Builders of small packing, labelling and pick-and-place machines need a compact AC servo motor for axes that start and stop all day. They bolt it to a metal plate with four M5 screws put in from the motor's side. They run it from a servo drive in a cabinet and expect it to know its position after a power cut. The axes need no holding brake and no gearbox. The drive, its cables and the machine's mounting holes already exist. The motor works in a 40 °C room with dust and splashing water.

| Need | Target or limit |
|---|---|
| Volume | 60,000 a year |
| Output | 400 W, 1.27 N·m at 3000 rpm continuous; 3.82 N·m peak; 5000 rpm top |
| Drive | three-phase, 220 V; at most 3.5 A continuous, 12 A peak |
| Mounting (fixed) | 60 mm square flange; pilot 50 h7 × 3; four 5.5 mm holes on a 70 mm circle |
| Shaft (fixed) | 14 h6, standing 30 mm out; key 5 × 5 × 20, its middle 17.5 mm from the face; M5 end thread |
| Shaft load | 196 N across at the key's middle, 68 N along, either way |
| Bearing life | 12,000 h at that load and 3000 rpm |
| Length behind the mounting face | at most 130 mm |
| Lead side | at most 50 mm from the axis |
| Mass | at most 1.5 kg |
| Rotor inertia | at most 0.4 kg·cm² |
| Position | absolute, 17 bits a turn; 5 V and a serial pair from the drive |
| Turn count without power | from a 3.6 V cell in the drive's cable, at most 100 µA |
| Protection | IP65, except the plugs |
| Leads | two, at least 250 mm; 4.2 mm pitch plugs, 2 × 2 power and 3 × 3 signal |
| Factory cost | at most 60 US dollars |

**Design reasoning**

**What the axis asks of the motor**

Rated output is 1.27 N·m × 314 rad/s = 399 W. The peak torque is three times that, so the iron needs reserve. The side load acts 26 mm in front of the front bearing's middle. With 67.5 mm between bearings, the front one carries 196 × (1 + 26/67.5) = 272 N and the rear one 76 N.

**Torque without a heavy rotor**

1. *A slim rotor with surface magnets.* At equal torque, inertia grows with the square of the rotor's diameter. A solid cylinder 32 mm across and 40.6 mm long weighs about 0.25 kg and has ½ × 0.25 × 1.6² = 0.32 kg·cm². A shorter rotor 37 mm across would have about 0.43, over the limit. I use twenty NdFeB magnets in two rows of ten, 3 mm thick at the crown and thinner at the edges for a smoother field. A 0.2 mm glass wrap backs up their glue. At 5000 rpm each 2.8 g magnet pulls outward with only 11 N. The running gap is 0.5 mm.

2. *Twelve teeth, ten poles.* Each coil sits on one tooth, so its end turns are short. This pairing cogs 60 times a turn, every 6°. The two magnet rows are staggered by half of that, 3°, so their pulls largely cancel.

3. *Loose teeth, wound first.* A one-piece core must be wound through its slot mouths. A 2.2 mm lane for the nozzle down the slot's middle would cost about 12 of the 50 turns. For the same torque, copper loss would rise by 50/38, or about 30%. I stamp single teeth, wind them in the open and close them into a ring by tongue and groove.

4. *Fifty turns of 0.6 mm wire.* There are 1200 conductors, and I assume 0.8 T peak in the gap. Torque per ampere is 1200 × 0.933 × 0.8/√2 × 0.0406 m × 0.01625 m = 0.42 N·m, so rated torque takes 3.0 A. Line voltage at 5000 rpm is 0.42/3 × 524 × √3 = 127 V. That leaves room under 220 V for resistance, inductance and a cold, stronger magnet.

**Getting 50 W out of the winding**

5. *Potted coils in a shrunk-on housing.* A phase has 200 turns of about 0.11 m, which is 1.35 Ω cold and 1.78 Ω hot. Copper loss is 3 × 3.0² × 1.78 = 48 W. At 10.6 A/mm² the wire needs a good path outward, so filled epoxy joins coils to housing. I estimate the winding at 104 °C on a metal plate, under the slot film's 130 °C.

6. *An extruded barrel between two castings.* A cast barrel with 1° of draft would open by 1.3 mm a side over its 72.5 mm, all to be bored away. A 6063-T6 extrusion needs only 0.5 to 1 mm a side, and its open corners clear the M5 heads. This choice serves the cost aim. The stator is 0.09 mm larger than the bore. At 80 K over the room, aluminium outgrows steel by 55 × 11.5 × 10⁻⁶ × 80 = 0.05 mm, which leaves 0.04 mm of grip. The tolerances of bore and tooth ring, still to be set, must together stay inside that.

7. *Four M3 screws at each end.* Peak torque needs 3.82/0.0315 = 121 N of friction at the screws' circle. Four screws at 1.5 kN give about 900 N at a friction of 0.15.

**Carrying the belt pull**

8. *A 6002 in front, fixed both ways.* With the 80 N preload added to an outward 68 N, its equivalent load is about 400 N. Life is (5600/400)³ million turns, about 15,000 h. A slimmer 6902 would reach about 8,000 h and fail.

9. *A 6001 behind, free to slide.* The shaft and housing grow differently, so a wave washer takes up the length. An O-ring stops the outer ring from creeping.

10. *Bearing seats straight in the A380 castings.* Steel inserts would cost another piece and another operation at each end. The front ring is bonded in instead.

**Reading one part in 131,072**

11. *An optical encoder with its own bearings.* At the code track's radius of 14 mm, one count is 0.67 µm. A disc carried by the motor's bearings would misread by 15 counts for 10 µm of sideways play. Two preloaded 6800 bearings keep the disc true and hold its 0.3 mm gap to the mask.

12. *A taper and a spring plate.* The hub sits on a 1:10 taper on the shaft's tail, drawn on by one M3 screw. A second pilot in the shield would fight the motor's bearings. The encoder's body therefore hangs on a 0.3 mm stainless plate, which bends with run-out but resists turning.

13. *Flashing on the cell.* Without the 5 V supply, emitter and receiver switch on only in flashes. I estimate 65 µA. The controller that times the flashes isn't in the model yet.

**Water, and a tug on the leads**

14. A lip seal closes the shaft, and O-rings close the three body joints. Each lead leaves through a zinc outlet with a gasket and a squeezed rubber bush. Behind the bush a square ferrule, crimped on the jacket, lies in a cast cradle that takes push and twist. A pull draws the ferrule against the bush's collar and the outlet's front wall, whose doorway it can't pass. The earth core ends under its own screw on bare housing metal. Both leads are of a 105 °C grade. That is too close for the phase cores, which end over a winding estimated at 104 °C: they need a hotter grade.

**Making it, 60,000 a year**

- Flange, rear shield, cap and encoder body: die-cast A380, machined only at fits, faces and holes. Outlets: die-cast zinc.
- Housing: extruded, sawn, bored in one chucking so that both ends share an axis.
- Core sheets: 0.35 mm M270-35A, stamped. The field reaches 417 Hz at top speed, which rules out plain thick sheet.
- Insulators and backshell: injection moulded. Gaskets and bushes: moulded NBR.
- Shaft: C45, turned, milled and ground. Encoder hub: stainless 303, turned and ground.
- Balance rings and spring plate: stamped.
- Bought: magnets, bearings, seals, encoder optics, plugs, contacts, screws.

**Putting it together**

1. Stack, insulate and wind each tooth; close the ring; solder on the connection board.
2. Drop the warmed housing over the stator. Solder the phase cores, fit the power outlet, test for surge, and pot.
3. Press balance rings and cores onto the shaft. Bond and wrap the magnets, balance, magnetise, and press on the rear bearing.
4. Fit the front bearing to the flange, then the rotor to both. Guide the rotor in from the front.
5. Fit wave washer and rear shield.
6. Set the calibrated encoder on its taper, align its zero, and tighten the hub screw before the wing screws.
7. Plug in the encoder lead and close the cap. Fit shaft seal, key, plugs and a shipping sleeve.

For service, the cap comes off without loosening the shield. A turn of slack lets the lead be unplugged, and a larger screw in the hub's M4 thread jacks the encoder off.

**Check against the brief**

- 1.27 N·m within 3.5 A: to be tested; 3.0 A calculated.
- 3.82 N·m within 12 A: to be tested; about 10 A estimated, with saturation.
- 5000 rpm on 220 V: to be tested; 127 V calculated.
- Continuous duty at 40 °C: to be tested.
- Flange, pilot, holes, key and end thread: met. Shaft: open. The 14 mm fit is 25.5 mm long, not 30, and ends at a 15 mm shoulder, 4.5 mm before the face. The buyer has yet to say whether the machines' hubs suit that; if not, the shoulder must move back and the shaft seal be changed to suit.
- Shaft load and life: met by calculation, 15,000 h against 12,000 h.
- Length: met, 114.5 of 130 mm. Lead side: met, 43.5 of 50 mm.
- Mass: to be weighed; estimated 1.3 kg.
- Inertia: met by calculation, 0.32 of 0.4 kg·cm².
- 17 bits absolute, on 5 V and a serial pair: not shown yet. Receiver and wiring suit, but controller, regulator and line driver must still be added to the board and matched to the drive's protocol; accuracy to be tested.
- Cell current: to be tested.
- IP65: to be tested; the plugs are outside it.
- Leads: met, about 295 and 310 mm for the 250 asked. Plugs: met.
- Volume: to be tested; the processes suit it.
- Cost: not costed; pieces and labour must be priced against the 60 dollars. The extrusion, the bare aluminium bearing seats and the stamped loose teeth serve it.

Of four weak spots I accept one: the potted stator can't be rewound. Three must be mended before release. The phase cores need a hotter grade. The encoder board will stand near 90 °C, so its parts must be high-temperature grades; its JST GH plug and socket, rated to 85 °C, must be changed. The front bearing relies on adhesive in an aluminium seat that loosens as it warms; the bond's hold when hot must be worked out, or the seat given a steel insert.

design.py (build123d, millimetres) builds the pieces and their assembly, and ends with product, the parts list, where each made piece names the folder of its shop programs. Its other words: bodies: what moves as one, the first standing still; joins: how the copies of a body hold; joints: a tree, each at 0 in the pose drawn; cables: drawn only; order: each copy with the way it comes from, and how far; show: about six seconds of the product at work; stands: false if it is held, hung or bolted down; mounted: what a wall, door or bench holds; in_place: wound, tied or threaded where it sits; yearly: how many are made in a year; spec: the ratings, loads, sizes and flows of such a product; drives: what moves each axis; tools: tool points with their payload. Part 1 of 3:

FILE: design.py
"""AC servo motor: 60 mm frame, 400 W, 220 V, 3000 rpm, 12 slots, 10 poles, 17-bit absolute encoder, no brake.

The motor's own frame has Z along the shaft, from the mounting face toward the cap, and X toward the outlets.
Lists of (r, z) are half sections about Z; a third number rounds that corner.
"""
from functools import cache
from math import asin, atan2, cos, degrees, hypot, radians, sin, sqrt, tan

from build123d import *


# ---------------------------------------------------------------- frame and fits
FRAME = 60
HALF = FRAME / 2
RECESS, RECESS_R, EDGE_R = 10, 5, 1.2          # corner recesses, which clear the mounting screws
STOCK, DRAFT, LEAD_IN = 0.5, 1.5, 0.4          # machining stock and outside draft of the castings; chamfers
SLIP, PRESS, GLUE = 0.03, 0.04, 0.04           # on diameter, off or on the inner piece
SHRINK_FIT, SEAT_FIT = 0.09, 0.02              # the stator, still tight at 80 K over the room; play of bearing seats, grip of the keyway
M2, M2_CLEAR, M3, M3_CLEAR, M4 = 2, 2.4, 3, 3.4, 4
WASHER_D, WASHER_T = 5.6, 1                    # DIN 7980 spring washer for M3
TIE_R, BODY_ANGLE, CAP_ANGLE = 31.5, 58, 32    # four body screws and four cap screws, each set like a pinwheel
TIE_DEPTH, NOTCH_R = 9, 3.7
CORD, GLAND_W, GLAND_DEPTH = 1, 1.3, 0.75      # O-rings and their grooves

# ---------------------------------------------------------------- front flange: 60 mm servo face
FLANGE_T, FLANGE_CORNER, NOTCH_DEPTH = 6.5, 4, 4.3
FLANGE_BLEND, NOTCH_BLEND = 1.5, 0.7           # cast on the front rim, and round the notches' floors
PILOT_D, PILOT_H = 50, 3                       # h7
BOLT_CIRCLE, BOLT_D = 70, 5.5                  # for M5
SEAL_D, SEAL_W, THROAT_D = 25, 5, 23.2         # shaft seal 15 x 25 x 5; the throat passes the opened circlip
FRONT_BEARING = (15, 20.4, 32, 9)              # 6002: bore, inner ring, outside, width
FRONT_BEARING_Z, BOSS_END = 4, 16
BORE_RING = (33.7, 1.3, 1.2)                   # DIN 472 32: groove, its width, ring
SPIGOT_H = 4.5
POCKETS, POCKET_R, POCKET_FLOOR, POCKET_RIB = 8, (15.2, 22.2), 1, 2.2  # cored pockets in the pilot

# ---------------------------------------------------------------- housing, rear shield, cap
HOUSING_L = 72.5
STATOR_D, FRONT_BORE, EXTRUDED_BORE = 55, 54, 53
WINDOW_Z, WINDOW = 73.7, (8.6, 4.4)            # way of the phase cores
EARTH_Y = 8.4                                  # the earth screw, under the power outlet
SHIELD_Z, SHIELD_T, SHIELD_NOTCH = FLANGE_T + HOUSING_L, 4, 1
SHIELD_SPIGOT_H, CAP_SPIGOT_H, SHIELD_WEB, SHIELD_BOSS, SHIELD_HOLE = 3.8, 3.5, (2.5, 5.2), -7.5, 10
REAR_BEARING = (12, 17.1, 28, 8)               # 6001
REAR_BEARING_Z, WAVE_GAP, WAVE_T, WAVE_ID = 72, 2, 0.35, 21
WING_R, WING_ANGLE, WING_BOSS = 22, 90, 6.5    # screws of the encoder's spring plate
CAP_Z, CAP_L, CAP_FOOT = SHIELD_Z + SHIELD_T, 31.5, 4
CAP_D, CAP_ROOT_D, CAP_EDGE = 55, 56, 1.5
CAP_SEAT, CAP_SEAT_H, CAP_WALL = 52, 4, 2.8
FINS, FIN_PITCH, FIN_FLANK, FIN_ROOT = 5, 5, 12, 24
FIN_ROWS = [(CAP_FOOT, 29.8, 1.5), (25.8, 29.2, 1.0), (27, 28.4, 0.8)]  # along the cap, crest's height, crest's width
FIN_SIDES = (90, 180, 270)
PAD_X, PAD_W, PAD_END = 29.2, 24.6, 27.5
PAD_HOLE_Z, PAD_HOLE_D = 17.5, 10.2

# ---------------------------------------------------------------- outlets: length, width, height, roof (eaves, ridge width), screws, cable
POWER = dict(z=66, floor=HALF, gasket=(25, 26, 1, 0.8), size=(25, 26, 12.7), roof=(6.2, 13), wall=1.5, room=10.4, ear=2.7, recess=6.5,
             screws=[(x, y) for x in (-7.7, 7.7) for y in (-10, 10)], cable=7, cable_up=4.4, arch=4.4, nose=1.8)
SIGNAL = dict(z=98.5, floor=PAD_X, gasket=(19.4, 24.4, 2.2, 1.8), size=(17, 24, 9.5), roof=(6.5, 18), wall=1.3, room=8.8, ear=2.2, recess=7.2,
              screws=[(0, -9.2), (0, 9.2)], cable=6, cable_up=4.2, arch=3.8, nose=0.3)
BUSH_SQUEEZE, BUSH_COLLAR = 0.15, 1.6
STAND_OFF_D = 5.2                              # round each screw: it stops the gasket's squeeze
FERRULE_L, FERRULE_OVER, FERRULE_BITE, FERRULE_CORNER = 2.5, 1.1, 0.4, 1.5  # flats over, bore under the cable's diameter
CRADLE_PLAY, CRADLE_RIB = 0.2, 1.2             # the ferrule's seat in the outlet, and the rib behind it
LINING_T, LINING_H = 0.8, 2                    # the gaskets' collars
LABEL, LABEL_CORNER, LABEL_Z = (44, 26, 0.1), 1.5, 43

# ---------------------------------------------------------------- stator: twelve loose teeth, wound first and then closed into a ring
SLOTS, SHEETS, SHEET_T = 12, 116, 0.35
SLOT_ANGLE = 360 / SLOTS
STACK_Z, STACK_L = 23.4, SHEETS * SHEET_T
STACK_END = STACK_Z + STACK_L
STATOR_BORE, TOOTH_W, TOOTH_NECK = 33, 3.6, 17.5
SLOT_BACK, SLOT_MOUTH, SLOT_LIP, SLOT_CORNER = 24.7, 2.2, 0.55, 0.3
TONGUE_R, TONGUE_H = 26.55, 0.45               # tongue and groove between neighbouring teeth
PEG_R, PEG_SLOT, PEG_PLAY, PEG_L = 26, (2.2, 1), 0.1, 1.5
LINER_T, LINER_OUT, LINER_LAP, LINER_PLAY = 0.2, 2.3, 2, 0.03  # round its end the wire is 2.5 from the core
SADDLE_CORNER, LIP_W, LIP_H = 0.6, 5.6, 5.8
WALL_R, WALL_W, WALL_H, REST_W, REST_H = 26.7, 11.6, 4.6, 2.6, 7.5  # the insulators' outer wall, and its middle, on which the ring rests
RING_PEG_R, RING_PEG_D, RING_PEG_H = 25.7, 1.2, 2.2
PIN_AT, PIN_D, PIN_L, PIN_FOOT = (25.6, 3.4), 0.7, 8, 1.3
PIN_KNURL, PIN_KNURL_Z, PIN_RIBS = (0.78, 1.5), 1, 6  # across its ribs, and length; from the pin's foot
WIRE, ENAMEL = 0.6, 0.024                      # IEC 60317-13 winding wire, class 200: copper, and its coat a side
WIRE_PITCH, WIRE_RIDE = 0.65, 0.1              # the thickest wire of that size; each layer rides higher over the ends, where it crosses the one below
LAYER_PITCH, WIRE_SWING = WIRE_PITCH * cos(radians(30)), 0.07  # it swings out where it climbs to the next layer
LAYERS = [(0, 9.5), (9.5, 0), (0, 9.5), (8.5, 0), (0, 6.5), (3.5, 0)]  # first and last place of each nested layer: 50 turns
RING_OD, RING_ID, RING_T, RING_NOTCH = 54.2, 36.6, 1.2, 2
RING_Z = STACK_END + REST_H
PIN_HOLE, RING_PEG_HOLE, LEAD_HOLE, LEAD_R = 1, 1.4, 1.3, 22.8
LEAD_SLOTS = {"U": 0, "V": 1, "W": -1}         # the cores are soldered over the valleys between coils
RESIN_Z, RESIN_GAP, RESIN_SKIN = (15.2, 75), 0.4, 0.3  # its ends; air to the bearing bosses; least thickness

# ---------------------------------------------------------------- rotor
SHAFT_D, SHAFT_OUT, SHAFT_STEP = 14, 30, -4.5  # h6; a hub on the shoulder runs clear of the pilot
KEY_W, KEY_L, KEY_DEPTH, KEY_Z, KEY_ANGLE = 5, 20, 3, -17.5, -15  # DIN 6885 A
KEYWAY_W = KEY_W - SEAT_FIT                    # P9
SHAFT_LEAD = (0.25, 0.7)                       # 20 degree lead cones
END_THREAD, END_DEPTH = 5, 12
SHAFT_RING = (14.3, 1.1, 1)                    # DIN 471 15: groove, its width, ring
COLLAR_D, CORE_SEAT, BACK_D, NECK_D = 18.5, 16, 15, 9
JOURNAL_FIT = 0.005                            # k5
TAPER_D, TAPER_Z, SHAFT_END, TAPER, TAIL_DEPTH = 7.5, 86.5, 96.5, 0.1, 2 * M3  # 1:10
POLES, SKEW, CORE_D, RIB_W, RIB_H = 10, 3, 25.6, 0.8, 0.6
MAGNET_L, MAGNET_CROWN, MAGNET_EDGE, WRAP_T = 20, 3, 1.2, 0.2
BALANCE_D, BALANCE_T, BALANCE_HOLE, BALANCE_R = 30, 1.52, 2, 12
SLEEVE_L, SLEEVE_D, SLEEVE_TIP_D, SLEEVE_WALL = 32.7, 16.3, 15.4, 0.9
HOOD_R, HOOD_W, SLEEVE_DRAFT, SLEEVE_RIB = 11.8, 7.8, 0.65, 0.5

# ---------------------------------------------------------------- encoder, all
PLATE_Z, PLATE_T, PLATE_EYE = CAP_Z + CAP_SPIGOT_H, 0.3, 4.6
PLATE_RING, PLATE_BORE, LEG_SLOT = (21.5, 18.4), 22.4, (5, 2.4)  # half length and width of the spring plate's ring; way of the emitter's legs
ARM_W, ARM_GAP, WING_ARM_END = 0.8, 0.8, 8.6
BODY_Z, BODY_H, BODY_R, BODY_FLOOR, BODY_LIP_D = PLATE_Z + PLATE_T, 16.4, (17.2, 19), (0.8, 2.8), 16
FOOT_R, FOOT_D, POSTS, POST_R, POST_D, POST_ANGLE, POST_DEPTH = 14.5, 4.6, 3, 19.8, 5, 60, 5
GATE_PAD = (1.5, 6, 2)
DOWEL_D, DOWEL_L, DOWEL_IN, DOWEL_POST, DOWEL_ANGLES = 2.5, 6, 3.5, 5, (120, 240)  # ISO 2338
HUB_BEARING, HUB_BEARING_Z, BODY_LIP_Z = (10, 12.9, 19, 5), 0.8, -0.4  # two 6800
HUB_GAP, SHIM_D, HUB_WAVE_T, HUB_WAVE_ID = 1, 13, 0.2, 15.2  # between them: a shim at the inner rings, a wave washer at the outer ones
TUBE_TOP = HUB_BEARING_Z + 2 * HUB_BEARING[3] + HUB_GAP
DISC_D, DISC_BORE, DISC_T, DISC_Z = 33, 12, 1, 100.2
HUB_L, HUB_FLANGE, HUB_SHOULDER, HUB_BORE_L = 15.3, (18, 1.1), 12.4, 11
TRACK_R, LIGHT_ANGLE, EMITTER_D, EMITTER_L, EMITTER_BOSS = 14, 135, 4.7, 6.5, 8
MASK, RECEIVER = (4, 5, 0.4), (5, 5, 1.3)
BOARD_Z, BOARD_D, BOARD_T, BOARD_HOLE, BOARD_FLAT, BOARD_NOTCH = BODY_Z + BODY_H, 46, 1.6, 8, 18, 7
SOCKET, SOCKET_X, SOCKET_PITCH = (4.1, 12, 4.25), 11, 1.25  # JST GH, 7 ways

# ---------------------------------------------------------------- plugs: 4.2 mm pitch, 2 x 2 and 3 x 3
PLUG_PITCH, SILO, SILO_L = 4.2, 3.7, 8.5
POWER_PLUG, SIGNAL_PLUG = (9.6, 9.6, 8.8), (14, 12.8, 13.7)
SIGNAL_PLUG_Y, SIGNAL_COLLAR = 16.6, (16.4, 1.8)
CONTACT_D, CONTACT_L, CONTACT_SUNK, THROAT = 2.1, 14, 0.8, (5, 7)  # sunk under the silo's mouth
LATCH_W = 4
SHELL_W, SHELL_L, TONGUE_L, SHELL_WALL = 19.6, 20, 10.5, 1.3
SHELL_LOW, SHELL_HIGH, SHELL_SLOPE = 5, 7.6, (7.5, 14)
SHELL_PLAY, SHELL_STOP, SHELL_GRIP = 0.25, (6.3, 0.9), (0.3, (2, 5))  # round the plug; ribs behind it; ribs that bite the jacket
GRIP_RIBS, GRIP_Y, GRIP_PITCH, GRIP_L, GRIP_R, GRIP_SUNK = 3, 10.3, 1.4, 14, 0.6, 0.25  # for the thumb, across the slope
SHELL_SCREW, SHELL_SEAT, NUT_AF = (6.1, 4), 3.2, 4
CORE_WIRE, SIGNAL_WIRE = 2, 0.9                # over the insulation of 0.75 mm2 and of 26 AWG
BARREL_L, BARREL_WALL, BARREL_BITE = 4, 0.5, 0.15  # a contact's crimp on its core
SHRINK_WALL = 0.45
SHRINK_ROWS = [(0, 0, 0, 4, 4), (0, 18, 0, 4, 4), (-0.2, 20.5, 8, 3.2, 3.2), (-1.4, 25, 18, 3.7, 3.2), (-3.6, 30, 27, 4.7, 3.4)]  # x, y, heading, half width, half height

UP = (Align.CENTER, Align.CENTER, Align.MIN)
DOWN = (Align.CENTER, Align.CENTER, Align.MAX)


def polar(r, angle):
    return r * cos(radians(angle)), r * sin(radians(angle))


def ring_of(r, count, start=0):
    return [polar(r, start + k * 360 / count) for k in range(count)]


def turn_by(point, angle):
    """A corner (x, y and its radius, if any) turned about the origin."""
    x, y, *rest = point
    return (*polar(hypot(x, y), degrees(atan2(y, x)) + angle), *rest)


def mirrored(points):
    return [(x, -y, *r) for x, y, *r in points[::-1]]


def shape(points, plane=Plane.XY):
    """A polygon; corners with a third number are rounded."""
    with BuildSketch(plane) as sketch:
        Polygon(*[p[:2] for p in points], align=None)
        for x, y, *radius in points:
            if radius:
                fillet(sketch.vertices().sort_by_distance((x, y, 0))[0], radius[0])
    return sketch.sketch


def section(points):
    return shape(points, Plane.XZ)


def drafted(points, z, height, angle):
    """Foot and top of a prism whose walls lean in by angle; points run anticlockwise."""
    inset, top = height * tan(radians(angle)), []
    for before, (x, y, *radius), after in zip(points[-1:] + points, points, points[1:] + points[:1]):
        a, b = (Vector(x, y) - Vector(*before[:2])).normalized(), (Vector(*after[:2]) - Vector(x, y)).normalized()
        corner = Vector(x, y) + Vector(-a.Y - b.Y, a.X + b.X) * (inset / (1 + a.dot(b)))
        top.append((corner.X, corner.Y, *[r - inset if a.cross(b).Z > 0 else r + inset for r in radius]))
    return [shape(points, Plane.XY.offset(z)), shape(top, Plane.XY.offset(z + height))]


def gland(d, z, way=1):
    """The groove for an O-ring, centred at z, in a spigot of diameter d; in a bore if way is -1."""
    floor, free = d / 2 - way * GLAND_DEPTH, d / 2 + way
    return [(floor, z - GLAND_W / 2), (free, z - GLAND_W / 2), (free, z + GLAND_W / 2), (floor, z + GLAND_W / 2)]


def mouth(d, z, way):
    """From an end face at z into a bore of diameter d: a step, in which that end's shield squeezes its O-ring, and a lead-in."""
    r, floor, lead = d / 2, z + way * GLAND_DEPTH, 0.75 * LEAD_IN
    return [(r + GLAND_W, z), (r + GLAND_W, floor), (r + lead, floor), (r, floor + way * lead)]


BODY_SCREWS, CAP_SCREWS = ring_of(TIE_R, 4, BODY_ANGLE), ring_of(TIE_R, 4, CAP_ANGLE)
BOLTS = ring_of(BOLT_CIRCLE / 2, 4, 45)
FLAT = HALF - RECESS
PROFILE = [turn_by(p, 90 * k) for k in range(4) for p in ((HALF, FLAT, EDGE_R), (FLAT, FLAT, RECESS_R), (FLAT, HALF, EDGE_R))]
OUTSIDE = FRAME * 0.72                         # a radius beyond the flange's corners


def notches(z, radius):
    """Room for the heads of the four body screws, open to the flats."""
    x, y = BODY_SCREWS[0]
    with BuildSketch(Plane.XY.offset(z)) as sketch:
        with PolarLocations(0, 4):
            with Locations((x, y + RECESS / 2)):
                SlotCenterToCenter(RECESS, 2 * radius, rotation=90)
    return sketch.sketch


# ================================================================ front flange
FLANGE_FRONT = [(PILOT_D / 2 - LEAD_IN, -PILOT_H), (PILOT_D / 2 - SLIP / 4, LEAD_IN - PILOT_H), (PILOT_D / 2 - SLIP / 4, 0), (OUTSIDE, 0)]
FLANGE_SEAL_BORE = [(SEAL_D / 2 + LEAD_IN, -PILOT_H), (SEAL_D / 2, LEAD_IN - PILOT_H), (SEAL_D / 2, SEAL_W - PILOT_H), (THROAT_D / 2, SEAL_W - PILOT_H)]
FLANGE_BACK = [((FRONT_BORE - SLIP) / 2 - LEAD_IN, FLANGE_T + SPIGOT_H), ((FRONT_BORE - SLIP) / 2, FLANGE_T + SPIGOT_H - LEAD_IN), ((FRONT_BORE - SLIP) / 2, FLANGE_T), (OUTSIDE, FLANGE_T)]
FRONT_SEAT = FRONT_BEARING[2] + SEAT_FIT       # G7: the outer ring slides in, and is bonded against creep
FLANGE_BEARING_BORE = [(FRONT_SEAT / 2 + LEAD_IN, BOSS_END), (FRONT_SEAT / 2, BOSS_END - LEAD_IN), (FRONT_SEAT / 2, FRONT_BEARING_Z),
                       (THROAT_D / 2, FRONT_BEARING_Z), (THROAT_D / 2, SEAL_W - PILOT_H)]
BORE_RING_Z = FRONT_BEARING_Z + FRONT_BEARING[3]
FLANGE_HUB = [(12.1, -3.5), (25.4, -3.5), (25.5, -0.5), (25.5, 7), (27.5, 7), (27.35, FLANGE_T + SPIGOT_H), (24.4, FLANGE_T + SPIGOT_H), (24, 4.3, 1), (19.8, 4.3, 1), (19.2, 16),
              (15.7, 16), (15.2, 4.5, 0.8), (10.9, 4.5), (10.6, 1.5), (11.7, 1.5, 0.6)]  # as cast


@cache
def flange_casting():
    with BuildPart() as head_room:
        extrude(notches(-STOCK, NOTCH_R + 0.2), NOTCH_DEPTH + STOCK, taper=3)
        fillet(head_room.edges().group_by(Axis.Z)[-1], NOTCH_BLEND)
    with BuildPart() as part:
        with BuildSketch(Plane.XY.offset(FLANGE_T + STOCK)):
            RectangleRounded(FRAME, FRAME, FLANGE_CORNER)
        extrude(amount=-FLANGE_T - 2 * STOCK, taper=DRAFT)
        fillet(part.edges().group_by(Axis.Z)[0], FLANGE_BLEND)
        Cylinder(PILOT_D / 2, 3 * FLANGE_T, mode=Mode.SUBTRACT)
        revolve(section(FLANGE_HUB), Axis.Z)
        add(head_room.part, mode=Mode.SUBTRACT)
        with Locations(*[(x, y, -STOCK) for x, y in BOLTS]):
            Cone(BOLT_D / 2 - 0.2, BOLT_D / 2 - 0.7, FLANGE_T + 2 * STOCK, align=UP, mode=Mode.SUBTRACT)
        with BuildSketch(Plane.XY.offset(-PILOT_H - STOCK)) as pockets:
            Circle(POCKET_R[1])
            Circle(POCKET_R[0], mode=Mode.SUBTRACT)
            with PolarLocations(0, POCKETS // 2, angular_range=180):
                Rectangle(FRAME, POCKET_RIB, mode=Mode.SUBTRACT)
            fillet(pockets.vertices(), 1.5)
        extrude(amount=PILOT_H + STOCK + POCKET_FLOOR, taper=5, mode=Mode.SUBTRACT)
        fillet(part.edges().filter_by_position(Axis.Z, POCKET_FLOOR - 0.01, POCKET_FLOOR + 0.01), 0.8)
    return part.part


def make_front_flange():
    low, high = -PILOT_H - 1, BOSS_END + 1
    with BuildPart() as part:
        add(flange_casting())
        revolve(section([(0, low), (0, -PILOT_H), *FLANGE_FRONT, (OUTSIDE, low)]), Axis.Z, mode=Mode.SUBTRACT)
        revolve(section([(FLANGE_BACK[0][0], high), *FLANGE_BACK, (OUTSIDE, high)]), Axis.Z, mode=Mode.SUBTRACT)
        revolve(section([(0, -PILOT_H), *FLANGE_SEAL_BORE, *FLANGE_BEARING_BORE[-2::-1], (0, BOSS_END)]), Axis.Z, mode=Mode.SUBTRACT)
        with Locations((0, 0, BORE_RING_Z)):
            Cylinder(BORE_RING[0] / 2, BORE_RING[1], align=UP, mode=Mode.SUBTRACT)
        with Locations(*BOLTS):
            Hole(BOLT_D / 2, FLANGE_T + 1)
        with Locations(*BODY_SCREWS):
            Hole(M3_CLEAR / 2, FLANGE_T + 1)
    return part.part


# ================================================================ housing
REAR_MOUTH, FRONT_MOUTH = mouth(STATOR_D, HOUSING_L, -1), mouth(FRONT_BORE, 0, 1)
STATOR_STOP = [(STATOR_D / 2, STACK_Z - FLANGE_T), (FRONT_BORE / 2, STACK_Z - FLANGE_T)]
EARTH_SCREW = (EARTH_Y, POWER["z"] - FLANGE_T)
POWER_SCREWS = [(y, POWER["z"] + x - FLANGE_T) for x, y in POWER["screws"]]  # across and along the housing's flat


def make_housing():
    with BuildPart() as part:
        extrude(shape(PROFILE), HOUSING_L, dir=(0, 0, 1))
        revolve(section([(0, HOUSING_L), *REAR_MOUTH, *STATOR_STOP, *FRONT_MOUTH[::-1], (0, 0)]), Axis.Z, mode=Mode.SUBTRACT)
        with Locations(*BODY_SCREWS):
            Hole(M3 / 2, TIE_DEPTH)
        with Locations(*[(x, y, HOUSING_L) for x, y in BODY_SCREWS + CAP_SCREWS]):
            Hole(M3 / 2, TIE_DEPTH)
        with BuildSketch(Plane.YZ.offset(HALF)):
            with Locations((0, WINDOW_Z - FLANGE_T)):
                SlotOverall(*WINDOW)
            with Locations(*POWER_SCREWS, EARTH_SCREW):
                Circle(M3 / 2)
        extrude(amount=-RECESS, mode=Mode.SUBTRACT)
    return part.part


# ================================================================ rear shield
SHIELD_TOP, WAVE_SEAT = SHIELD_T + CAP_SPIGOT_H, REAR_BEARING_Z + REAR_BEARING[3] + WAVE_GAP - SHIELD_Z
CAP_GLAND_Z, CREEP_GLAND_Z = SHIELD_T + 1.6, REAR_BEARING_Z + REAR_BEARING[3] / 2 - SHIELD_Z
SHIELD_FRONT = [((STATOR_D - SLIP) / 2 - LEAD_IN, -SHIELD_SPIGOT_H), ((STATOR_D - SLIP) / 2, LEAD_IN - SHIELD_SPIGOT_H), ((STATOR_D - SLIP) / 2, 0), (OUTSIDE, 0)]
SHIELD_BACK = [((CAP_SEAT - SLIP) / 2 - LEAD_IN, SHIELD_TOP), ((CAP_SEAT - SLIP) / 2, SHIELD_TOP - LEAD_IN), ((CAP_SEAT - SLIP) / 2, SHIELD_T), (OUTSIDE, SHIELD_T)]
REAR_SEAT = REAR_BEARING[2] + SEAT_FIT         # G7: the rear bearing floats; an O-ring keeps its outer ring from creeping
SHIELD_BORE = [(REAR_SEAT / 2 + LEAD_IN, SHIELD_BOSS), (REAR_SEAT / 2, SHIELD_BOSS + LEAD_IN), (REAR_SEAT / 2, WAVE_SEAT), (SHIELD_HOLE / 2, WAVE_SEAT), (SHIELD_HOLE / 2, SHIELD_WEB[1])]
SHIELD_HUB = [(13.7, SHIELD_BOSS), (16.9, SHIELD_BOSS), (17.4, 2.5, 1), (24.2, 2.5, 1), (24.75, -SHIELD_SPIGOT_H), (27.85, -SHIELD_SPIGOT_H), (28, -0.5), (26.5, -0.5), (26.5, 4.5), (26.35, 8), (23.4, 8), (23.1, 5.2, 0.8),
              (4.7, 5.2), (4.4, 2.5), (13.2, 2.5, 0.8)]  # as cast
WINGS = ring_of(WING_R, 2, WING_ANGLE)


@cache
def shield_casting():
    with BuildPart() as part:
        loft(drafted(PROFILE, -STOCK, SHIELD_T + 2 * STOCK, DRAFT), ruled=True)
        Cylinder(CAP_SEAT / 2, 4 * SHIELD_T, mode=Mode.SUBTRACT)
        revolve(section(SHIELD_HUB), Axis.Z)
        extrude(notches(SHIELD_T + STOCK, NOTCH_R - 0.1), -SHIELD_NOTCH - STOCK, taper=5, mode=Mode.SUBTRACT)
        with Locations(*[(x, y, SHIELD_WEB[1]) for x, y in WINGS]):
            Cone(WING_BOSS / 2 + 0.2, WING_BOSS / 2, SHIELD_TOP + STOCK - SHIELD_WEB[1], align=UP)
    return part.part


def make_rear_shield():
    with BuildPart() as part:
        add(shield_casting())
        revolve(section([(SHIELD_FRONT[0][0], SHIELD_BOSS), *SHIELD_FRONT, (OUTSIDE, SHIELD_BOSS)]), Axis.Z, mode=Mode.SUBTRACT)
        revolve(section([(0, SHIELD_TOP + 1), (0, SHIELD_TOP), *SHIELD_BACK, (OUTSIDE, SHIELD_TOP + 1)]), Axis.Z, mode=Mode.SUBTRACT)
        revolve(section([(0, SHIELD_BOSS), *SHIELD_BORE, (0, SHIELD_WEB[1])]), Axis.Z, mode=Mode.SUBTRACT)
        revolve(section(gland(CAP_SEAT, CAP_GLAND_Z)), Axis.Z, mode=Mode.SUBTRACT)
        revolve(section(gland(REAR_BEARING[2], CREEP_GLAND_Z, -1)), Axis.Z, mode=Mode.SUBTRACT)
        with Locations(*BODY_SCREWS, *CAP_SCREWS):
            Hole(M3_CLEAR / 2, SHIELD_TOP)
        with Locations(*WINGS):
            Hole(M2 / 2, SHIELD_TOP)
    return part.part


# ================================================================ encoder cap
CAP_BORE = [(CAP_SEAT / 2 + LEAD_IN, 0), (CAP_SEAT / 2, 1.5 * LEAD_IN), (CAP_SEAT / 2, CAP_SEAT_H), (CAP_SEAT / 2 - 1, CAP_SEAT_H)]
CAP_ROOM = [(0, -STOCK), (CAP_SEAT / 2 - 0.4, -STOCK), (CAP_D / 2 - CAP_WALL + 0.05, CAP_L - CAP_WALL, 1.5), (0, CAP_L - CAP_WALL)]
PAD_START = CAP_FOOT + 0.6
SIGNAL_SCREWS = [(y, SIGNAL["z"] + x - CAP_Z) for x, y in SIGNAL["screws"]]


def fin_section(z, crest, width, y):
    spread = (crest - FIN_ROOT) * tan(radians(FIN_FLANK))
    return shape([(FIN_ROOT, y - width / 2 - spread), (crest, y - width / 2, 0.4), (crest, y + width / 2, 0.4), (FIN_ROOT, y + width / 2 + spread)], Plane.XY.offset(z))


@cache
def cap_casting():
    with BuildPart() as fins:
        for k in range(FINS):
            loft([fin_section(*row, (k - (FINS - 1) / 2) * FIN_PITCH) for row in FIN_ROWS], ruled=True)
    with BuildPart() as part:
        loft(drafted(PROFILE, -STOCK, CAP_FOOT + STOCK, DRAFT), ruled=True)
        extrude(notches(CAP_FOOT, NOTCH_R + 0.2), -CAP_FOOT - STOCK, taper=DRAFT, mode=Mode.SUBTRACT)
        revolve(section([(0, -STOCK), (CAP_ROOT_D / 2, -STOCK), (CAP_D / 2, CAP_L, CAP_EDGE), (0, CAP_L)]), Axis.Z)
        with Locations(*[Rot(0, 0, side) for side in FIN_SIDES]):
            add(fins.part)
        crest, side = PAD_X + STOCK + 0.1, PAD_W / 2 + 0.4
        loft(drafted([(FLAT, -side), (crest, -side, 0.8), (crest, side, 0.8), (FLAT, side)], CAP_FOOT, PAD_END - CAP_FOOT, 0.8), ruled=True)
        revolve(section(CAP_ROOM), Axis.Z, mode=Mode.SUBTRACT)
    return part.part


def make_encoder_cap():
    with BuildPart() as part:
        add(cap_casting())
        revolve(section([(0, -1), (OUTSIDE, -1), (OUTSIDE, 0), *CAP_BORE, (0, CAP_SEAT_H)]), Axis.Z, mode=Mode.SUBTRACT)
        with Locations((PAD_X, 0, PAD_START)):
            Box(RECESS, FRAME, CAP_L, align=(Align.MIN, Align.CENTER, Align.MIN), mode=Mode.SUBTRACT)
        with BuildSketch(Plane.YZ.offset(PAD_X)):
            with Locations((0, PAD_HOLE_Z)):
                Circle(PAD_HOLE_D / 2)
            with Locations(*SIGNAL_SCREWS):
                Circle(M3 / 2)
        extrude(amount=-RECESS, mode=Mode.SUBTRACT)
        with Locations(*CAP_SCREWS):
            Hole(M3_CLEAR / 2, CAP_FOOT + 1)
    return part.part


def make_rating_label():
    with BuildPart() as part:
        with BuildSketch():
            RectangleRounded(*LABEL[:2], LABEL_CORNER)
        extrude(amount=LABEL[2])
    return part.part


# ================================================================ outlets: Z rises from the gasket, X runs along the motor
def roof(eaves, width, ridge, height):
    """An outlet's outline as seen along its cable."""
    rise = (height - eaves) / (width - ridge) * 2
    side = [(width / 2 + 1, -1), (width / 2 + 1, eaves - rise), (ridge / 2, height, 1)]
    return shape(side + [(-p[0], *p[1:]) for p in side[::-1]], Plane.YZ)


def arch(o, x, more=0):
    """The doorway of the cable's bush, at x along the outlet."""
    r = o["arch"] + more
    with BuildSketch(Plane.YZ.offset(x)) as sketch:
        with BuildLine():
            lean = o["cable_up"] * tan(radians(3))
            Polyline((-r, o["cable_up"]), (-r - lean, 0), (r + lean, 0), (r, o["cable_up"]))
            ThreePointArc((r, o["cable_up"]), (0, o["cable_up"] + r - lean / 4), (-r, o["cable_up"]))
        make_face()
    return sketch.sketch


def outlet_room(o):
    """Behind the bush's collar it narrows: two cheeks key the ferrule against twist, and a rib stops it against a push."""
    (length, width, height), wall, lean = o["size"], o["wall"], 2
    start, spread = wall + BUSH_COLLAR - length / 2 + CRADLE_PLAY, o["cable_up"] * tan(radians(lean))
    stop, cheek, rib = start + FERRULE_L + CRADLE_PLAY, (o["cable"] + FERRULE_OVER + CRADLE_PLAY) / 2 + spread, (o["cable"] - CRADLE_PLAY) / 2 + spread
    cradle = [(start, width), (start, cheek), (stop, cheek), (stop, rib), (stop + CRADLE_RIB, rib), (stop + CRADLE_RIB, width)]
    with BuildPart() as room:
        with BuildSketch() as plan:
            Rectangle(length - 2 * wall, o["room"])
            if gap := 2 * abs(o["screws"][0][0]):
                Rectangle(gap - o["recess"] - 2 * wall, width - 2 * wall)
            fillet(plan.vertices(), 0.8)
        extrude(amount=height, taper=lean)
        for side in (cradle, mirrored(cradle)):
            loft(drafted(side, 0, height, -lean), ruled=True, mode=Mode.SUBTRACT)
        extrude(roof(o["roof"][0] - wall / 2, width - 2 * wall, o["roof"][1] - wall, height - wall), length, both=True, mode=Mode.INTERSECT)
    return room.part


def outlet(o):
    length, width, height = o["size"]
    with BuildPart() as part:
        with BuildSketch():
            RectangleRounded(length, width, 1.2)
        extrude(amount=height + 1, taper=1)
        extrude(roof(o["roof"][0], width, o["roof"][1], height), length, both=True, mode=Mode.INTERSECT)
        with BuildSketch(Plane.XY.offset(height)):
            with Locations(*[(x, y * 1.5) for x, y in o["screws"]]):
                SlotCenterToCenter(abs(o["screws"][0][1]), o["recess"] + 0.3, rotation=90)
        extrude(amount=o["ear"] - height, taper=2, mode=Mode.SUBTRACT)
        add(outlet_room(o), mode=Mode.SUBTRACT)
        extrude(arch(o, -length / 2), o["wall"] + 1, dir=(1, 0, 0), mode=Mode.SUBTRACT)
        with Locations(*o["screws"]):
            Cone(STAND_OFF_D / 2 - 0.06, STAND_OFF_D / 2, o["gasket"][3], align=DOWN)
            Cone(M3_CLEAR / 2 + 0.06, M3_CLEAR / 2, o["gasket"][3], align=DOWN, mode=Mode.SUBTRACT)
            Cone(M3_CLEAR / 2, M3_CLEAR / 2 + 0.15, o["ear"], align=UP, mode=Mode.SUBTRACT)
    return part.part


def bush(o):
    """Drawn free: the outlet squeezes it round the cable. X = 0 is the inside of the outlet's front wall."""
    with BuildPart() as part:
        extrude(arch(o, 0, BUSH_SQUEEZE), o["wall"] + o["nose"], dir=(-1, 0, 0))
        half, top = o["room"] / 2, o["cable_up"] + o["arch"] + BUSH_SQUEEZE
        extrude(shape([(-half, 0), (half, 0), (half, top, 3), (-half, top, 3)], Plane.YZ), BUSH_COLLAR, dir=(1, 0, 0))
        with Locations(Plane.YZ * Pos(0, o["cable_up"])):
            Hole(o["cable"] / 2 - BUSH_SQUEEZE, RECESS)
    return part.part


def ferrule(o):
    """Crimped square on the jacket behind the bush; its corners don't pass the doorway."""
    with BuildPart() as part:
        with BuildSketch(Plane.YZ):
            RectangleRounded(o["cable"] + FERRULE_OVER, o["cable"] + FERRULE_OVER, FERRULE_CORNER)
            Circle((o["cable"] - FERRULE_BITE) / 2, mode=Mode.SUBTRACT)
        extrude(amount=FERRULE_L)
    return part.part


def gasket(o, x, window):
    """Drawn at its free thickness. Its collar lines the window, so that no core rubs on metal."""
    length, width, thickness, _ = o["gasket"]
    with BuildPart() as part:
        with BuildSketch():
            RectangleRounded(length, width, 1.2)
        extrude(amount=thickness)
        with BuildSketch() as opening:
            with Locations((x, 0)):
                if window[0] > window[1]:
                    SlotOverall(*window, rotation=90)
                else:
                    Circle(window[0] / 2)
        extrude(amount=-LINING_H)
        extrude(offset(opening.sketch, -LINING_T, mode=Mode.PRIVATE), LINING_H + thickness, both=True, mode=Mode.SUBTRACT)
        with BuildSketch():
            with Locations(*[(x, y * 1.5) for x, y in o["screws"]]):
                SlotCenterToCenter(abs(o["screws"][0][1]), STAND_OFF_D + 0.3, rotation=90)
        extrude(amount=thickness, mode=Mode.SUBTRACT)
    return part.part


def make_power_outlet():
    return outlet(POWER)


def make_encoder_outlet():
    return outlet(SIGNAL)


def make_power_bush():
    return bush(POWER)


def make_encoder_bush():
    return bush(SIGNAL)


def make_power_gasket():
    """The earth lug lies in a cut-out, on bare metal."""
    with BuildPart() as part:
        add(gasket(POWER, WINDOW_Z - POWER["z"], WINDOW))
        with BuildSketch():
            with Locations((0, -EARTH_Y / 2)):
                SlotCenterToCenter(EARTH_Y, WASHER_D + 0.3, rotation=90)
        extrude(amount=POWER["gasket"][2], mode=Mode.SUBTRACT)
    return part.part


def make_encoder_gasket():
    return gasket(SIGNAL, CAP_Z + PAD_HOLE_Z - SIGNAL["z"], (PAD_HOLE_D, PAD_HOLE_D))


# ================================================================ stator: X runs outward along a tooth
def by_slot(x, y, *radius):
    """A point at x along the middle of the slot on the tooth's +Y side, and y short of it."""
    return turn_by((x, -y, *radius), SLOT_ANGLE / 2)


CORE_R, JOINT_R, MOUTH_X = (STATOR_D + SHRINK_FIT) / 2, SLOT_BACK / cos(radians(SLOT_ANGLE / 2)), sqrt(STATOR_BORE ** 2 - SLOT_MOUTH ** 2) / 2
SHOE_EDGE, SHOE_BACK = by_slot(MOUTH_X, SLOT_MOUTH / 2), by_slot(MOUTH_X + SLOT_LIP, SLOT_MOUTH / 2)
FLANK = [SHOE_BACK, (TOOTH_NECK, TOOTH_W / 2, SLOT_CORNER), (SLOT_BACK, TOOTH_W / 2, SLOT_CORNER)]
JOINT = [(JOINT_R, 0), (TONGUE_R - TONGUE_H, 0), (TONGUE_R, TONGUE_H, 0.3), (TONGUE_R + TONGUE_H, 0)]
TONGUE_SIDE = FLANK + [turn_by(p, SLOT_ANGLE / 2) for p in JOINT]            # from the shoe outward
GROOVE_SIDE = mirrored(FLANK)[::-1] + [turn_by(p, -SLOT_ANGLE / 2) for p in JOINT]


@cache
def tooth_outline():
    inside = by_slot(MOUTH_X - 2, SLOT_MOUTH / 2)
    with BuildSketch() as sketch:
        add(shape([*mirrored([inside]), *GROOVE_SIDE, *[polar(HALF, way * SLOT_ANGLE / 2) for way in (-1, 1)], *TONGUE_SIDE[::-1], inside]))
        Circle(CORE_R, mode=Mode.INTERSECT)
        Circle(STATOR_BORE / 2, mode=Mode.SUBTRACT)
    return sketch.sketch


def make_stator_lamination():
    with BuildPart() as part:
        with BuildSketch():
            add(tooth_outline())
            with Locations((PEG_R, 0)):
                SlotOverall(*PEG_SLOT, rotation=90, mode=Mode.SUBTRACT)
        extrude(amount=SHEET_T)
    return part.part


def liner_face(depth):
    """Its corners at a depth under its outside: from the short lip along shoe, flank and yoke, and down the slot's middle to the flap's end."""
    lip, flap = LINER_T + 2 * LINER_PLAY, LINER_PLAY / 2
    outward, shoe = Vector(*polar(1, SLOT_ANGLE / 2)), (Vector(*FLANK[1][:2]) - Vector(*SHOE_BACK)).normalized()
    sides = [(by_slot(0, lip), -outward), (SHOE_BACK, shoe), (FLANK[2][:2], Vector(1, 0)), (FLANK[2][:2], Vector(0, 1)), (by_slot(0, flap), -outward)]
    lines = [(Vector(*point) + Vector(-way.Y, way.X) * (LINER_PLAY + depth), way) for point, way in sides]
    corners = [p + u * ((q - p).cross(v).Z / u.cross(v).Z) for (p, u), (q, v) in zip(lines, lines[1:])]
    end = lambda k, x: lines[k][0] + outward * x
    points = [end(0, TOOTH_NECK + LINER_LAP - 0.5), *corners, end(-1, TOOTH_NECK - 0.5)]
    return [(p.X, p.Y, 2 * LINER_T - depth)[:3 if 0 < k < len(points) - 1 else 2] for k, p in enumerate(points)]


def make_slot_liner():
    """It wraps one side of a coil. Its flap stands open for winding, and is then folded over the lip: that shuts the slot, and parts the phases."""
    with BuildPart() as part:
        extrude(shape(liner_face(0) + liner_face(LINER_T)[::-1]), STACK_L / 2 + LINER_OUT, both=True)
    return part.part


def outer_wall(width):
    with BuildSketch() as sketch:
        with Locations((SLOT_BACK, 0)):
            Rectangle(RECESS, width, align=(Align.MIN, Align.CENTER))
        Circle(WALL_R, mode=Mode.INTERSECT)
    return sketch.sketch


def insulator(rest):
    """A saddle, over which the coil turns and along which both liners lap, between a lip and a wall; an oblong peg sets it on the tooth."""
    half, top, front = TOOTH_W / 2, LINER_OUT + SADDLE_CORNER + LINER_T, STATOR_BORE / 2 + 0.1
    lip = [(front, 1), (front - 0.25, LIP_W / 2), (TOOTH_NECK - 0.55, LIP_W / 2), (TOOTH_NECK, half + 0.05)]
    with BuildPart() as part:
        extrude(shape([(-half, 0), (half, 0), (half - 0.03, top, SADDLE_CORNER), (0.03 - half, top, SADDLE_CORNER)], Plane.YZ.offset(front + 0.3)), SLOT_BACK - front)
        loft(drafted(mirrored(lip)[::-1] + lip[::-1], 0, LIP_H, 0.6), ruled=True)
        extrude(outer_wall(WALL_W), WALL_H, taper=0.6)
        with BuildSketch(Plane.XY.offset(WALL_H)):
            with Locations(((SLOT_BACK + WALL_R) / 2, 0)):
                Rectangle(WALL_R - SLOT_BACK - 0.2, REST_W)
        extrude(amount=rest - WALL_H, taper=1)
        with BuildSketch():
            with Locations((PEG_R, 0)):
                SlotOverall(PEG_SLOT[0] - PEG_PLAY, PEG_SLOT[1] - PEG_PLAY, rotation=90)
        extrude(amount=-PEG_L, taper=4)
    return part.part


def make_end_insulator():
    return insulator(REST_H - 0.5)


PINS = {"start": PIN_AT, "end": (PIN_AT[0], -PIN_AT[1])}
FIRST_PLACE = (SLOT_BACK - LINER_PLAY - LINER_T - WIRE_PITCH / 2 - WIRE_SWING, TOOTH_W / 2 + LINER_PLAY + LINER_T + WIRE_PITCH / 2)


def make_terminal_insulator():
    """The rear one also takes two pins, leads the coil's start out through a groove, and pilots the ring with a pointed peg."""
    with BuildPart() as part:
        add(insulator(REST_H))
        with Locations((RING_PEG_R, 0, REST_H)):
            Cone(RING_PEG_D / 2 + 0.03, RING_PEG_D / 2, RING_T, align=UP)
            with Locations((0, 0, RING_T)):
                Cone(RING_PEG_D / 2, RING_PEG_D / 4, RING_PEG_H - RING_T, align=UP)
        with Locations(*[(x, y, WALL_H) for x, y in PINS.values()]):
            Hole(PIN_D / 2, WALL_H - PIN_FOOT)
        with Locations((SLOT_BACK, FIRST_PLACE[1], LINER_OUT + LINER_T)):
            Box(2 * WIRE, WIRE_PITCH + 0.1, WALL_H, align=UP, mode=Mode.SUBTRACT)
    return part.part


def make_terminal_pin():
    """Its shank slides into the insulator's hole, and only the knurl's ribs cut in, so that the wall doesn't craze."""
    r = PIN_D / 2
    with BuildPart() as part:
        revolve(section([(0, 0), (r / 2, 0), (r, 0.3), (r, PIN_L - 0.4), (r / 4, PIN_L), (0, PIN_L)]), Axis.Z)
        with BuildSketch(Plane.XY.offset(PIN_KNURL_Z)):
            RegularPolygon(PIN_KNURL[0] / 2, PIN_RIBS)
        extrude(amount=PIN_KNURL[1])
    return part.part


def turns():
    """The wire's corners (x, y, z, radius), two at each end of the tooth; z = 0 is the middle of the stack."""
    corners, swing = [], dict(zip(LAYERS[0], (WIRE_SWING, -WIRE_SWING)))
    for layer, (first, last) in enumerate(LAYERS):
        y, way, count = FIRST_PLACE[1] + layer * LAYER_PITCH, 1 if last > first else -1, round(2 * abs(last - first)) + 1
        radius = y - TOOTH_W / 2 + SADDLE_CORNER
        z = STACK_L / 2 + LINER_OUT + radius + layer * WIRE_RIDE
        for k in range(count):                 # down one side of the tooth and up the other, half a place further each time
            place, side = first + way * k / 2, (-1) ** k
            x = FIRST_PLACE[0] - place * WIRE_PITCH + swing.get(place, 0)
            corners += [(x, side * y, side * z, radius), (x, side * y, -side * z, radius)]
        if layer + 1 < len(LAYERS) and LAYERS[layer + 1][0] != last:  # the next layer is shorter: the wire leaps back over this one
            corners[-1] = (x, -y, z + LAYER_PITCH + WIRE_RIDE, radius)
    return corners


def tails():
    """Their corners: the first comes from its pin through the wall's groove, the last passes over the wall."""
    (x0, y0, *_), (x1, y1, *_), (px, py) = TURNS[0], TURNS[-1], PIN_AT
    wall, top, touch, groove, bend = STACK_L / 2 + WALL_H, STACK_L / 2 + REST_H - 0.4, (PIN_D + WIRE) / 2 + ENAMEL, SLOT_BACK + WIRE / 3, 2 * WIRE
    return ([(px, py - touch, top), (px, py - touch, wall + 1.4, bend), (groove, y0, wall + 0.3, bend), (groove, y0, wall - 0.9, bend), (x0, y0, wall - 2, bend)],
            [(x1, y1, wall + 0.1, bend), (px, -py - touch, wall + 1.3, bend), (px, -py - touch, top)])


TURNS = turns()
START_TAIL, END_TAIL = tails()
CROSSINGS = list(zip(TURNS[1:-1:2], TURNS[2::2]))


def is_leap(a, b):
    return abs(a[0] - b[0]) > 2 * WIRE


def wire_bends():
    """Each bend's start and end, with the wire's heading there. The winder's guide moves on in the bends, so the wire lies square across the tooth's end."""
    def plain(corners):
        for before, (*corner, radius), after in zip(corners, corners[1:], corners[2:]):
            come, go = (Vector(*corner) - Vector(*before[:3])).normalized(), (Vector(*after[:3]) - Vector(*corner)).normalized()
            back = radius * tan(radians(come.get_angle(go)) / 2)
            yield Vector(*corner) - come * back, come, Vector(*corner) + go * back, go, radius

    yield from plain(START_TAIL + TURNS[1:2])
    for a, b in CROSSINGS:
        middle, level = (a[0] + b[0]) / 2, (a[2] + b[2]) / 2
        bends = plain([(a[0], a[1], 0), a, b, (b[0], b[1], 0)] if is_leap(a, b) else [(middle, a[1], 0), (middle, a[1], level, a[3]), (middle, b[1], level, b[3]), (middle, b[1], 0)])
        (start, *first), (*second, end, go, radius) = bends
        yield Vector(a[0], start.Y, start.Z), *first
        yield *second, Vector(b[0], end.Y, end.Z), go, radius
    yield from plain(TURNS[-2:-1] + END_TAIL)


def helical_bend(start, come, end, go, radius):
    """Poles of a bend that is round as seen along its axis, moves evenly along that axis, and runs smoothly into both straights."""
    reach, axis = 4 / 3 * radius * tan(radians(come.get_angle(go)) / 4), come.cross(go).normalized()
    a, b, lead = start + come * reach, end - go * reach, axis * (0.45 * (end - start).dot(axis))
    return [start, start * 0.4 + a * 0.6, start * 0.1 + a * 0.6 + b * 0.3 + lead, a * 0.3 + b * 0.6 + end * 0.1 - lead, b * 0.6 + end * 0.4, end]


def make_coil():
    """Each tail lies against its pin, and is soldered there."""  # the tails' wraps round the pins are left out
    with BuildPart() as part:
        with BuildLine() as path:
            here = Vector(*START_TAIL[0])
            for start, come, end, go, radius in wire_bends():
                Line(here, start)
                Bezier(*helical_bend(start, come, end, go, radius))
                here = end
            Line(here, END_TAIL[-1])
        with BuildSketch(Plane.XY.offset(START_TAIL[0][2])):
            with Locations(START_TAIL[0][:2]):
                Circle(WIRE / 2 + ENAMEL)
        sweep(path=path.line, clean=False)
    return part.part


LEAD_PADS = {phase: polar(LEAD_R, (slot + 0.5) * SLOT_ANGLE) for phase, slot in LEAD_SLOTS.items()}
RING_PEGS = ring_of(RING_PEG_R, SLOTS)


def make_connection_ring():
    """The teeth are alike, so it goes on any way round; a key through the housing's window and into its notch then clocks the stator."""
    with BuildPart() as part:
        with BuildSketch():
            Circle(RING_OD / 2)
            Circle(RING_ID / 2, mode=Mode.SUBTRACT)
            with Locations(polar(RING_OD / 2, SLOT_ANGLE / 2)):
                Circle(RING_NOTCH / 2, mode=Mode.SUBTRACT)
            with Locations(*[turn_by(pin, k * SLOT_ANGLE) for k in range(SLOTS) for pin in PINS.values()]):
                Circle(PIN_HOLE / 2, mode=Mode.SUBTRACT)
            with Locations(*RING_PEGS):
                Circle(RING_PEG_HOLE / 2, mode=Mode.SUBTRACT)
            with Locations(*LEAD_PADS.values()):
                Circle(LEAD_HOLE / 2, mode=Mode.SUBTRACT)
        extrude(amount=RING_T)
    return part.part

def make_potting():
    """Cast round a mandrel, under vacuum. It insulates end turns, pins and ring, and leads their heat to the housing."""
    # It also fills the room between the wires; only what lies round the winding and in the slots' mouths is drawn
    (front, rear), bore, seat = RESIN_Z, STATOR_BORE / 2, STATOR_D / 2
    nose, boss, over = BOSS_END + RESIN_GAP, SHIELD_Z + SHIELD_BOSS - RESIN_GAP, RING_Z + RING_T
    outside = [(bore, nose), (19.7, nose), (20.2, front), (FRONT_BORE / 2, front), (FRONT_BORE / 2, STACK_END), (seat, STACK_END), (seat, rear), (17.5, rear), (17.4, boss), (bore, boss)]
    room = [(bore + RESIN_SKIN, STACK_Z - LIP_H), (19.6, STACK_Z - LIP_H), (21, STACK_Z - REST_H + 0.4), (WALL_R, STACK_Z - REST_H + 0.4), (WALL_R, STACK_Z), (HALF, STACK_Z), (HALF, STACK_END),
            (WALL_R, STACK_END), (WALL_R, RING_Z), (RING_OD / 2, RING_Z), (RING_OD / 2, over), (WALL_R, over), (WALL_R, RING_Z + RING_PEG_H), (SLOT_BACK, RING_Z + RING_PEG_H), (SLOT_BACK, over),
            (RING_ID / 2, over), (RING_ID / 2, STACK_END + LIP_H), (bore + RESIN_SKIN, STACK_END + LIP_H)]
    with BuildPart() as part:
        revolve(section(outside), Axis.Z)
        revolve(section(room), Axis.Z, mode=Mode.SUBTRACT)
        with BuildSketch(Plane.XY.offset(STACK_Z - LIP_H)):
            with PolarLocations(0, SLOTS, SLOT_ANGLE / 2):
                add(shape([(bore - 1, 0), *mirrored([SHOE_EDGE, SHOE_BACK])[::-1], (TOOTH_NECK, 0), SHOE_BACK, SHOE_EDGE]))
        extrude(amount=STACK_L + 2 * LIP_H, mode=Mode.SUBTRACT)
        with BuildSketch(Plane.XY.offset(over)):
            SlotArc(CenterArc((0, 0), LEAD_R, -SLOT_ANGLE, 2 * SLOT_ANGLE, mode=Mode.PRIVATE), 2 * CORE_WIRE + 1)
            with Locations((LEAD_R, 0)):
                Rectangle(RECESS, 3 * CORE_WIRE + 0.4, align=(Align.MIN, Align.CENTER))
        extrude(amount=CORE_WIRE + 0.1, mode=Mode.SUBTRACT)
    return part.part


# ================================================================ rotor
def taper_r(z):
    return (TAPER_D - (z - TAPER_Z) * TAPER) / 2


COLLAR_END, SEAT_END, NECK_Z = STACK_Z - BALANCE_T, STACK_END + BALANCE_T + 1, (REAR_BEARING_Z + REAR_BEARING[3] + 0.6, TAPER_Z - 1)
SHAFT_STEPS = [(SHAFT_D - 0.01, -SHAFT_OUT, SHAFT_STEP), (FRONT_BEARING[0] + JOURNAL_FIT, SHAFT_STEP, BORE_RING_Z), (COLLAR_D, BORE_RING_Z, COLLAR_END), (CORE_SEAT + PRESS, COLLAR_END, SEAT_END),
               (BACK_D, SEAT_END, REAR_BEARING_Z), (REAR_BEARING[0] + JOURNAL_FIT, REAR_BEARING_Z, NECK_Z[0]), (NECK_D, *NECK_Z)]  # diameter, from, to


def shaft_contour(steps=SHAFT_STEPS, more=0):
    """From the drive end to the tail; each step has a lead cone on the side from which parts come on."""
    points = []
    for k, (d, start, end) in enumerate(steps):
        r = d / 2
        points += [(r - SHAFT_LEAD[0], start), (r, start + SHAFT_LEAD[1])] if k <= 2 else [(r, start)]
        points += [(r, end - SHAFT_LEAD[1]), (r - SHAFT_LEAD[0], end)] if k >= 2 else [(r, end)]
    return points + [(taper_r(NECK_Z[1]) + more, NECK_Z[1]), (taper_r(SHAFT_END - SHAFT_LEAD[1]) + more, SHAFT_END - SHAFT_LEAD[1]), (taper_r(SHAFT_END) + more - SHAFT_LEAD[0], SHAFT_END)]


def make_shaft():
    with BuildPart() as part:
        revolve(section([(0, -SHAFT_OUT), *shaft_contour(), (0, SHAFT_END)]), Axis.Z)
        groove, width, _ = SHAFT_RING
        revolve(section([(groove / 2, FRONT_BEARING_Z - width), (COLLAR_D, FRONT_BEARING_Z - width), (COLLAR_D, FRONT_BEARING_Z), (groove / 2, FRONT_BEARING_Z)]), Axis.Z, mode=Mode.SUBTRACT)
        with BuildSketch(Plane.YZ.offset(SHAFT_D / 2 - KEY_DEPTH)):
            with Locations((0, KEY_Z)):
                SlotOverall(KEY_L, KEYWAY_W, rotation=90)
        extrude(amount=KEY_W, mode=Mode.SUBTRACT)
        with Locations((0, 0, -SHAFT_OUT)):
            Hole(END_THREAD / 2, END_DEPTH)
        with Locations((0, 0, SHAFT_END)):
            Hole(M3 / 2, TAIL_DEPTH)
    return part.part


def make_key():
    with BuildPart() as part:
        with BuildSketch():
            SlotOverall(KEY_L, KEY_W)
        extrude(amount=KEY_W)
        chamfer(part.edges().group_by(Axis.Z)[-1], 0.25)
    return part.part


def make_rotor_lamination():
    with BuildPart() as part:
        with BuildSketch() as sketch:
            Circle(CORE_D / 2)
            with PolarLocations(CORE_D / 2, POLES, 180 / POLES):
                RectangleRounded(2 * RIB_H, RIB_W, 0.25)
            Circle(CORE_SEAT / 2, mode=Mode.SUBTRACT)
        extrude(amount=SHEET_T)
    return part.part


def make_magnet():
    """A bread loaf: the crown thins toward the edges, for a sinusoidal field."""
    r, side = (CORE_D + GLUE) / 2, RIB_W / 2 + 0.05
    edge = lambda radius, way: polar(radius, way * (180 / POLES - degrees(asin(side / radius))))
    with BuildPart() as part:
        with BuildSketch():
            with BuildLine():
                ThreePointArc(edge(r, -1), (r, 0), edge(r, 1))
                ThreePointArc(edge(r + MAGNET_EDGE, -1), (CORE_D / 2 + MAGNET_CROWN, 0), edge(r + MAGNET_EDGE, 1))
                for way in (-1, 1):
                    Line(edge(r, way), edge(r + MAGNET_EDGE, way))
            make_face()
        extrude(amount=MAGNET_L, dir=(0, 0, 1))
    return part.part


def tube(bore, outside, length):
    with BuildPart() as part:
        Cylinder(outside / 2, length, align=UP)
        Hole(bore / 2, length)
    return part.part


def make_magnet_wrap():
    return tube(CORE_D + 2 * MAGNET_CROWN, CORE_D + 2 * (MAGNET_CROWN + WRAP_T), STACK_L)


BALANCE_HOLES = ring_of(BALANCE_R, POLES)


def make_balance_ring():
    with BuildPart() as part:
        Cylinder(BALANCE_D / 2, BALANCE_T, align=UP)
        Hole(CORE_SEAT / 2, BALANCE_T)
        with Locations(*BALANCE_HOLES):
            Hole(BALANCE_HOLE / 2, BALANCE_T)
    return part.part


def sleeve_room():
    """It narrows until it grips the shaft's end; three straight ribs grip the rest."""
    slope, end = tan(radians(SLEEVE_DRAFT)), SLEEVE_L - SLEEVE_WALL
    grip = (SHAFT_D - 2.5 * PRESS) / 2
    mouth = grip + slope * (SHAFT_OUT + SHAFT_STEP - SHAFT_LEAD[1])
    with BuildPart() as room:
        revolve(section([(0, 0), (mouth, 0), (mouth - slope * end, end, 0.8), (0, end)]), Axis.Z)
        half, tip = HOOD_W / 2 - SLEEVE_WALL, HOOD_R - SLEEVE_WALL
        extrude(shape([(0, -half), (tip, -half, 0.8), (tip, half, 0.8), (0, half)]), end - 1, taper=SLEEVE_DRAFT)
        with PolarLocations(grip + SLEEVE_RIB + 0.01, 3, 60):
            Cylinder(SLEEVE_RIB, end, align=UP, mode=Mode.SUBTRACT)
    return room.part


def make_shipping_sleeve():
    """Z runs from its mouth to its closed end; the hood covers the key."""
    with BuildPart() as part:
        revolve(section([(0, 0), (SLEEVE_D / 2, 0), (SLEEVE_TIP_D / 2, SLEEVE_L, 1.5), (0, SLEEVE_L)]), Axis.Z)
        extrude(shape([(0, -HOOD_W / 2), (HOOD_R, -HOOD_W / 2, 1.7), (HOOD_R, HOOD_W / 2, 1.7), (0, HOOD_W / 2)]), SLEEVE_L - 1, taper=SLEEVE_DRAFT)
        add(sleeve_room(), mode=Mode.SUBTRACT)
    return part.part


# ================================================================ bearings, rings, seals, screws
def raceway(r, width):
    return [(r, width * 0.3), (r - width / 8, width / 2, width / 4), (r, width * 0.7)]


def inner_ring(size):
    bore, ring, _, width = size
    with BuildPart() as part:
        revolve(section([(bore / 2, 0.3), (bore / 2 + 0.3, 0), (ring / 2, 0), *raceway(ring / 2, width), (ring / 2, width), (bore / 2 + 0.3, width), (bore / 2, width - 0.3)]), Axis.Z)
    return part.part


def outer_ring(size):
    """With the set of balls, drawn as a ring, and the two seals, which lie below its faces."""
    bore, ring, outside, width = size
    seal, land, r = ring / 2 + 0.03, (outside - ring + bore) / 2 + 0.3, outside / 2
    with BuildPart() as part:
        revolve(section([(seal, 0.3), (land, 0.3), (land, 0), (r - 0.3, 0), (r, 0.3), (r, width - 0.3), (r - 0.3, width), (land, width), (land, width - 0.3), (seal, width - 0.3),
                         *raceway(seal, width)[::-1]]), Axis.Z)
    return part.part


def circlip(bore, outside, thickness, lug_r):
    with BuildPart() as part:
        with BuildSketch():
            Circle(outside / 2)
            Circle(bore / 2, mode=Mode.SUBTRACT)
            eyes = [polar(lug_r, way * degrees(2.6 / lug_r)) for way in (-1, 1)]
            with Locations(*eyes):
                Circle(1.7)
                Circle(0.8, mode=Mode.SUBTRACT)
            Rectangle(outside, 2.2, align=(Align.MIN, Align.CENTER), mode=Mode.SUBTRACT)
        extrude(amount=thickness)
    return part.part


def make_bore_circlip():
    return circlip(BORE_RING[0] - 6, BORE_RING[0], BORE_RING[2], BORE_RING[0] / 2 - 3.2)


def make_shaft_circlip():
    return circlip(SHAFT_RING[0], SHAFT_RING[0] + 4.2, SHAFT_RING[2], SHAFT_RING[0] / 2 + 1.9)


def wave_washer(bore, seat, thickness, gap):
    """Three waves, drawn a fifth over their fitted height."""
    inner, outer, steps = bore / 2, seat / 2 - 0.2, 36
    with BuildPart() as part:
        for start in (0, steps // 2):
            ribs = []
            for k in range(start, start + steps // 2 + 1):
                angle, z = 360 * k / steps, (1.2 * gap - thickness) / 2 * cos(radians(3 * 360 * k / steps))
                ribs.append(shape([(inner, z - thickness / 2), (outer, z - thickness / 2), (outer, z + thickness / 2), (inner, z + thickness / 2)], Plane.XZ.rotated((0, 0, angle))))
            loft(ribs)
    return part.part


def make_shaft_seal():
    """A dust lip outside and a sprung lip inside, both drawn free."""
    r, outer = FRONT_BEARING[0] / 2, SEAL_D / 2
    with BuildPart() as part:
        revolve(section([(r - 0.15, 0), (outer, 0), (outer, SEAL_W - 0.4), (outer - 0.3, SEAL_W), (outer - 1.3, SEAL_W), (outer - 1.3, 1.3), (r + 1.4, 1.3), (r + 1.4, 4.2),
                         (r + 0.5, 4.2), (r - 0.2, 3.4), (r + 0.6, 1.6), (r + 0.6, 0.9)]), Axis.Z)
    return part.part


def o_ring(bore):
    with BuildPart() as part:
        Torus((bore + CORD) / 2, CORD / 2)
    return part.part
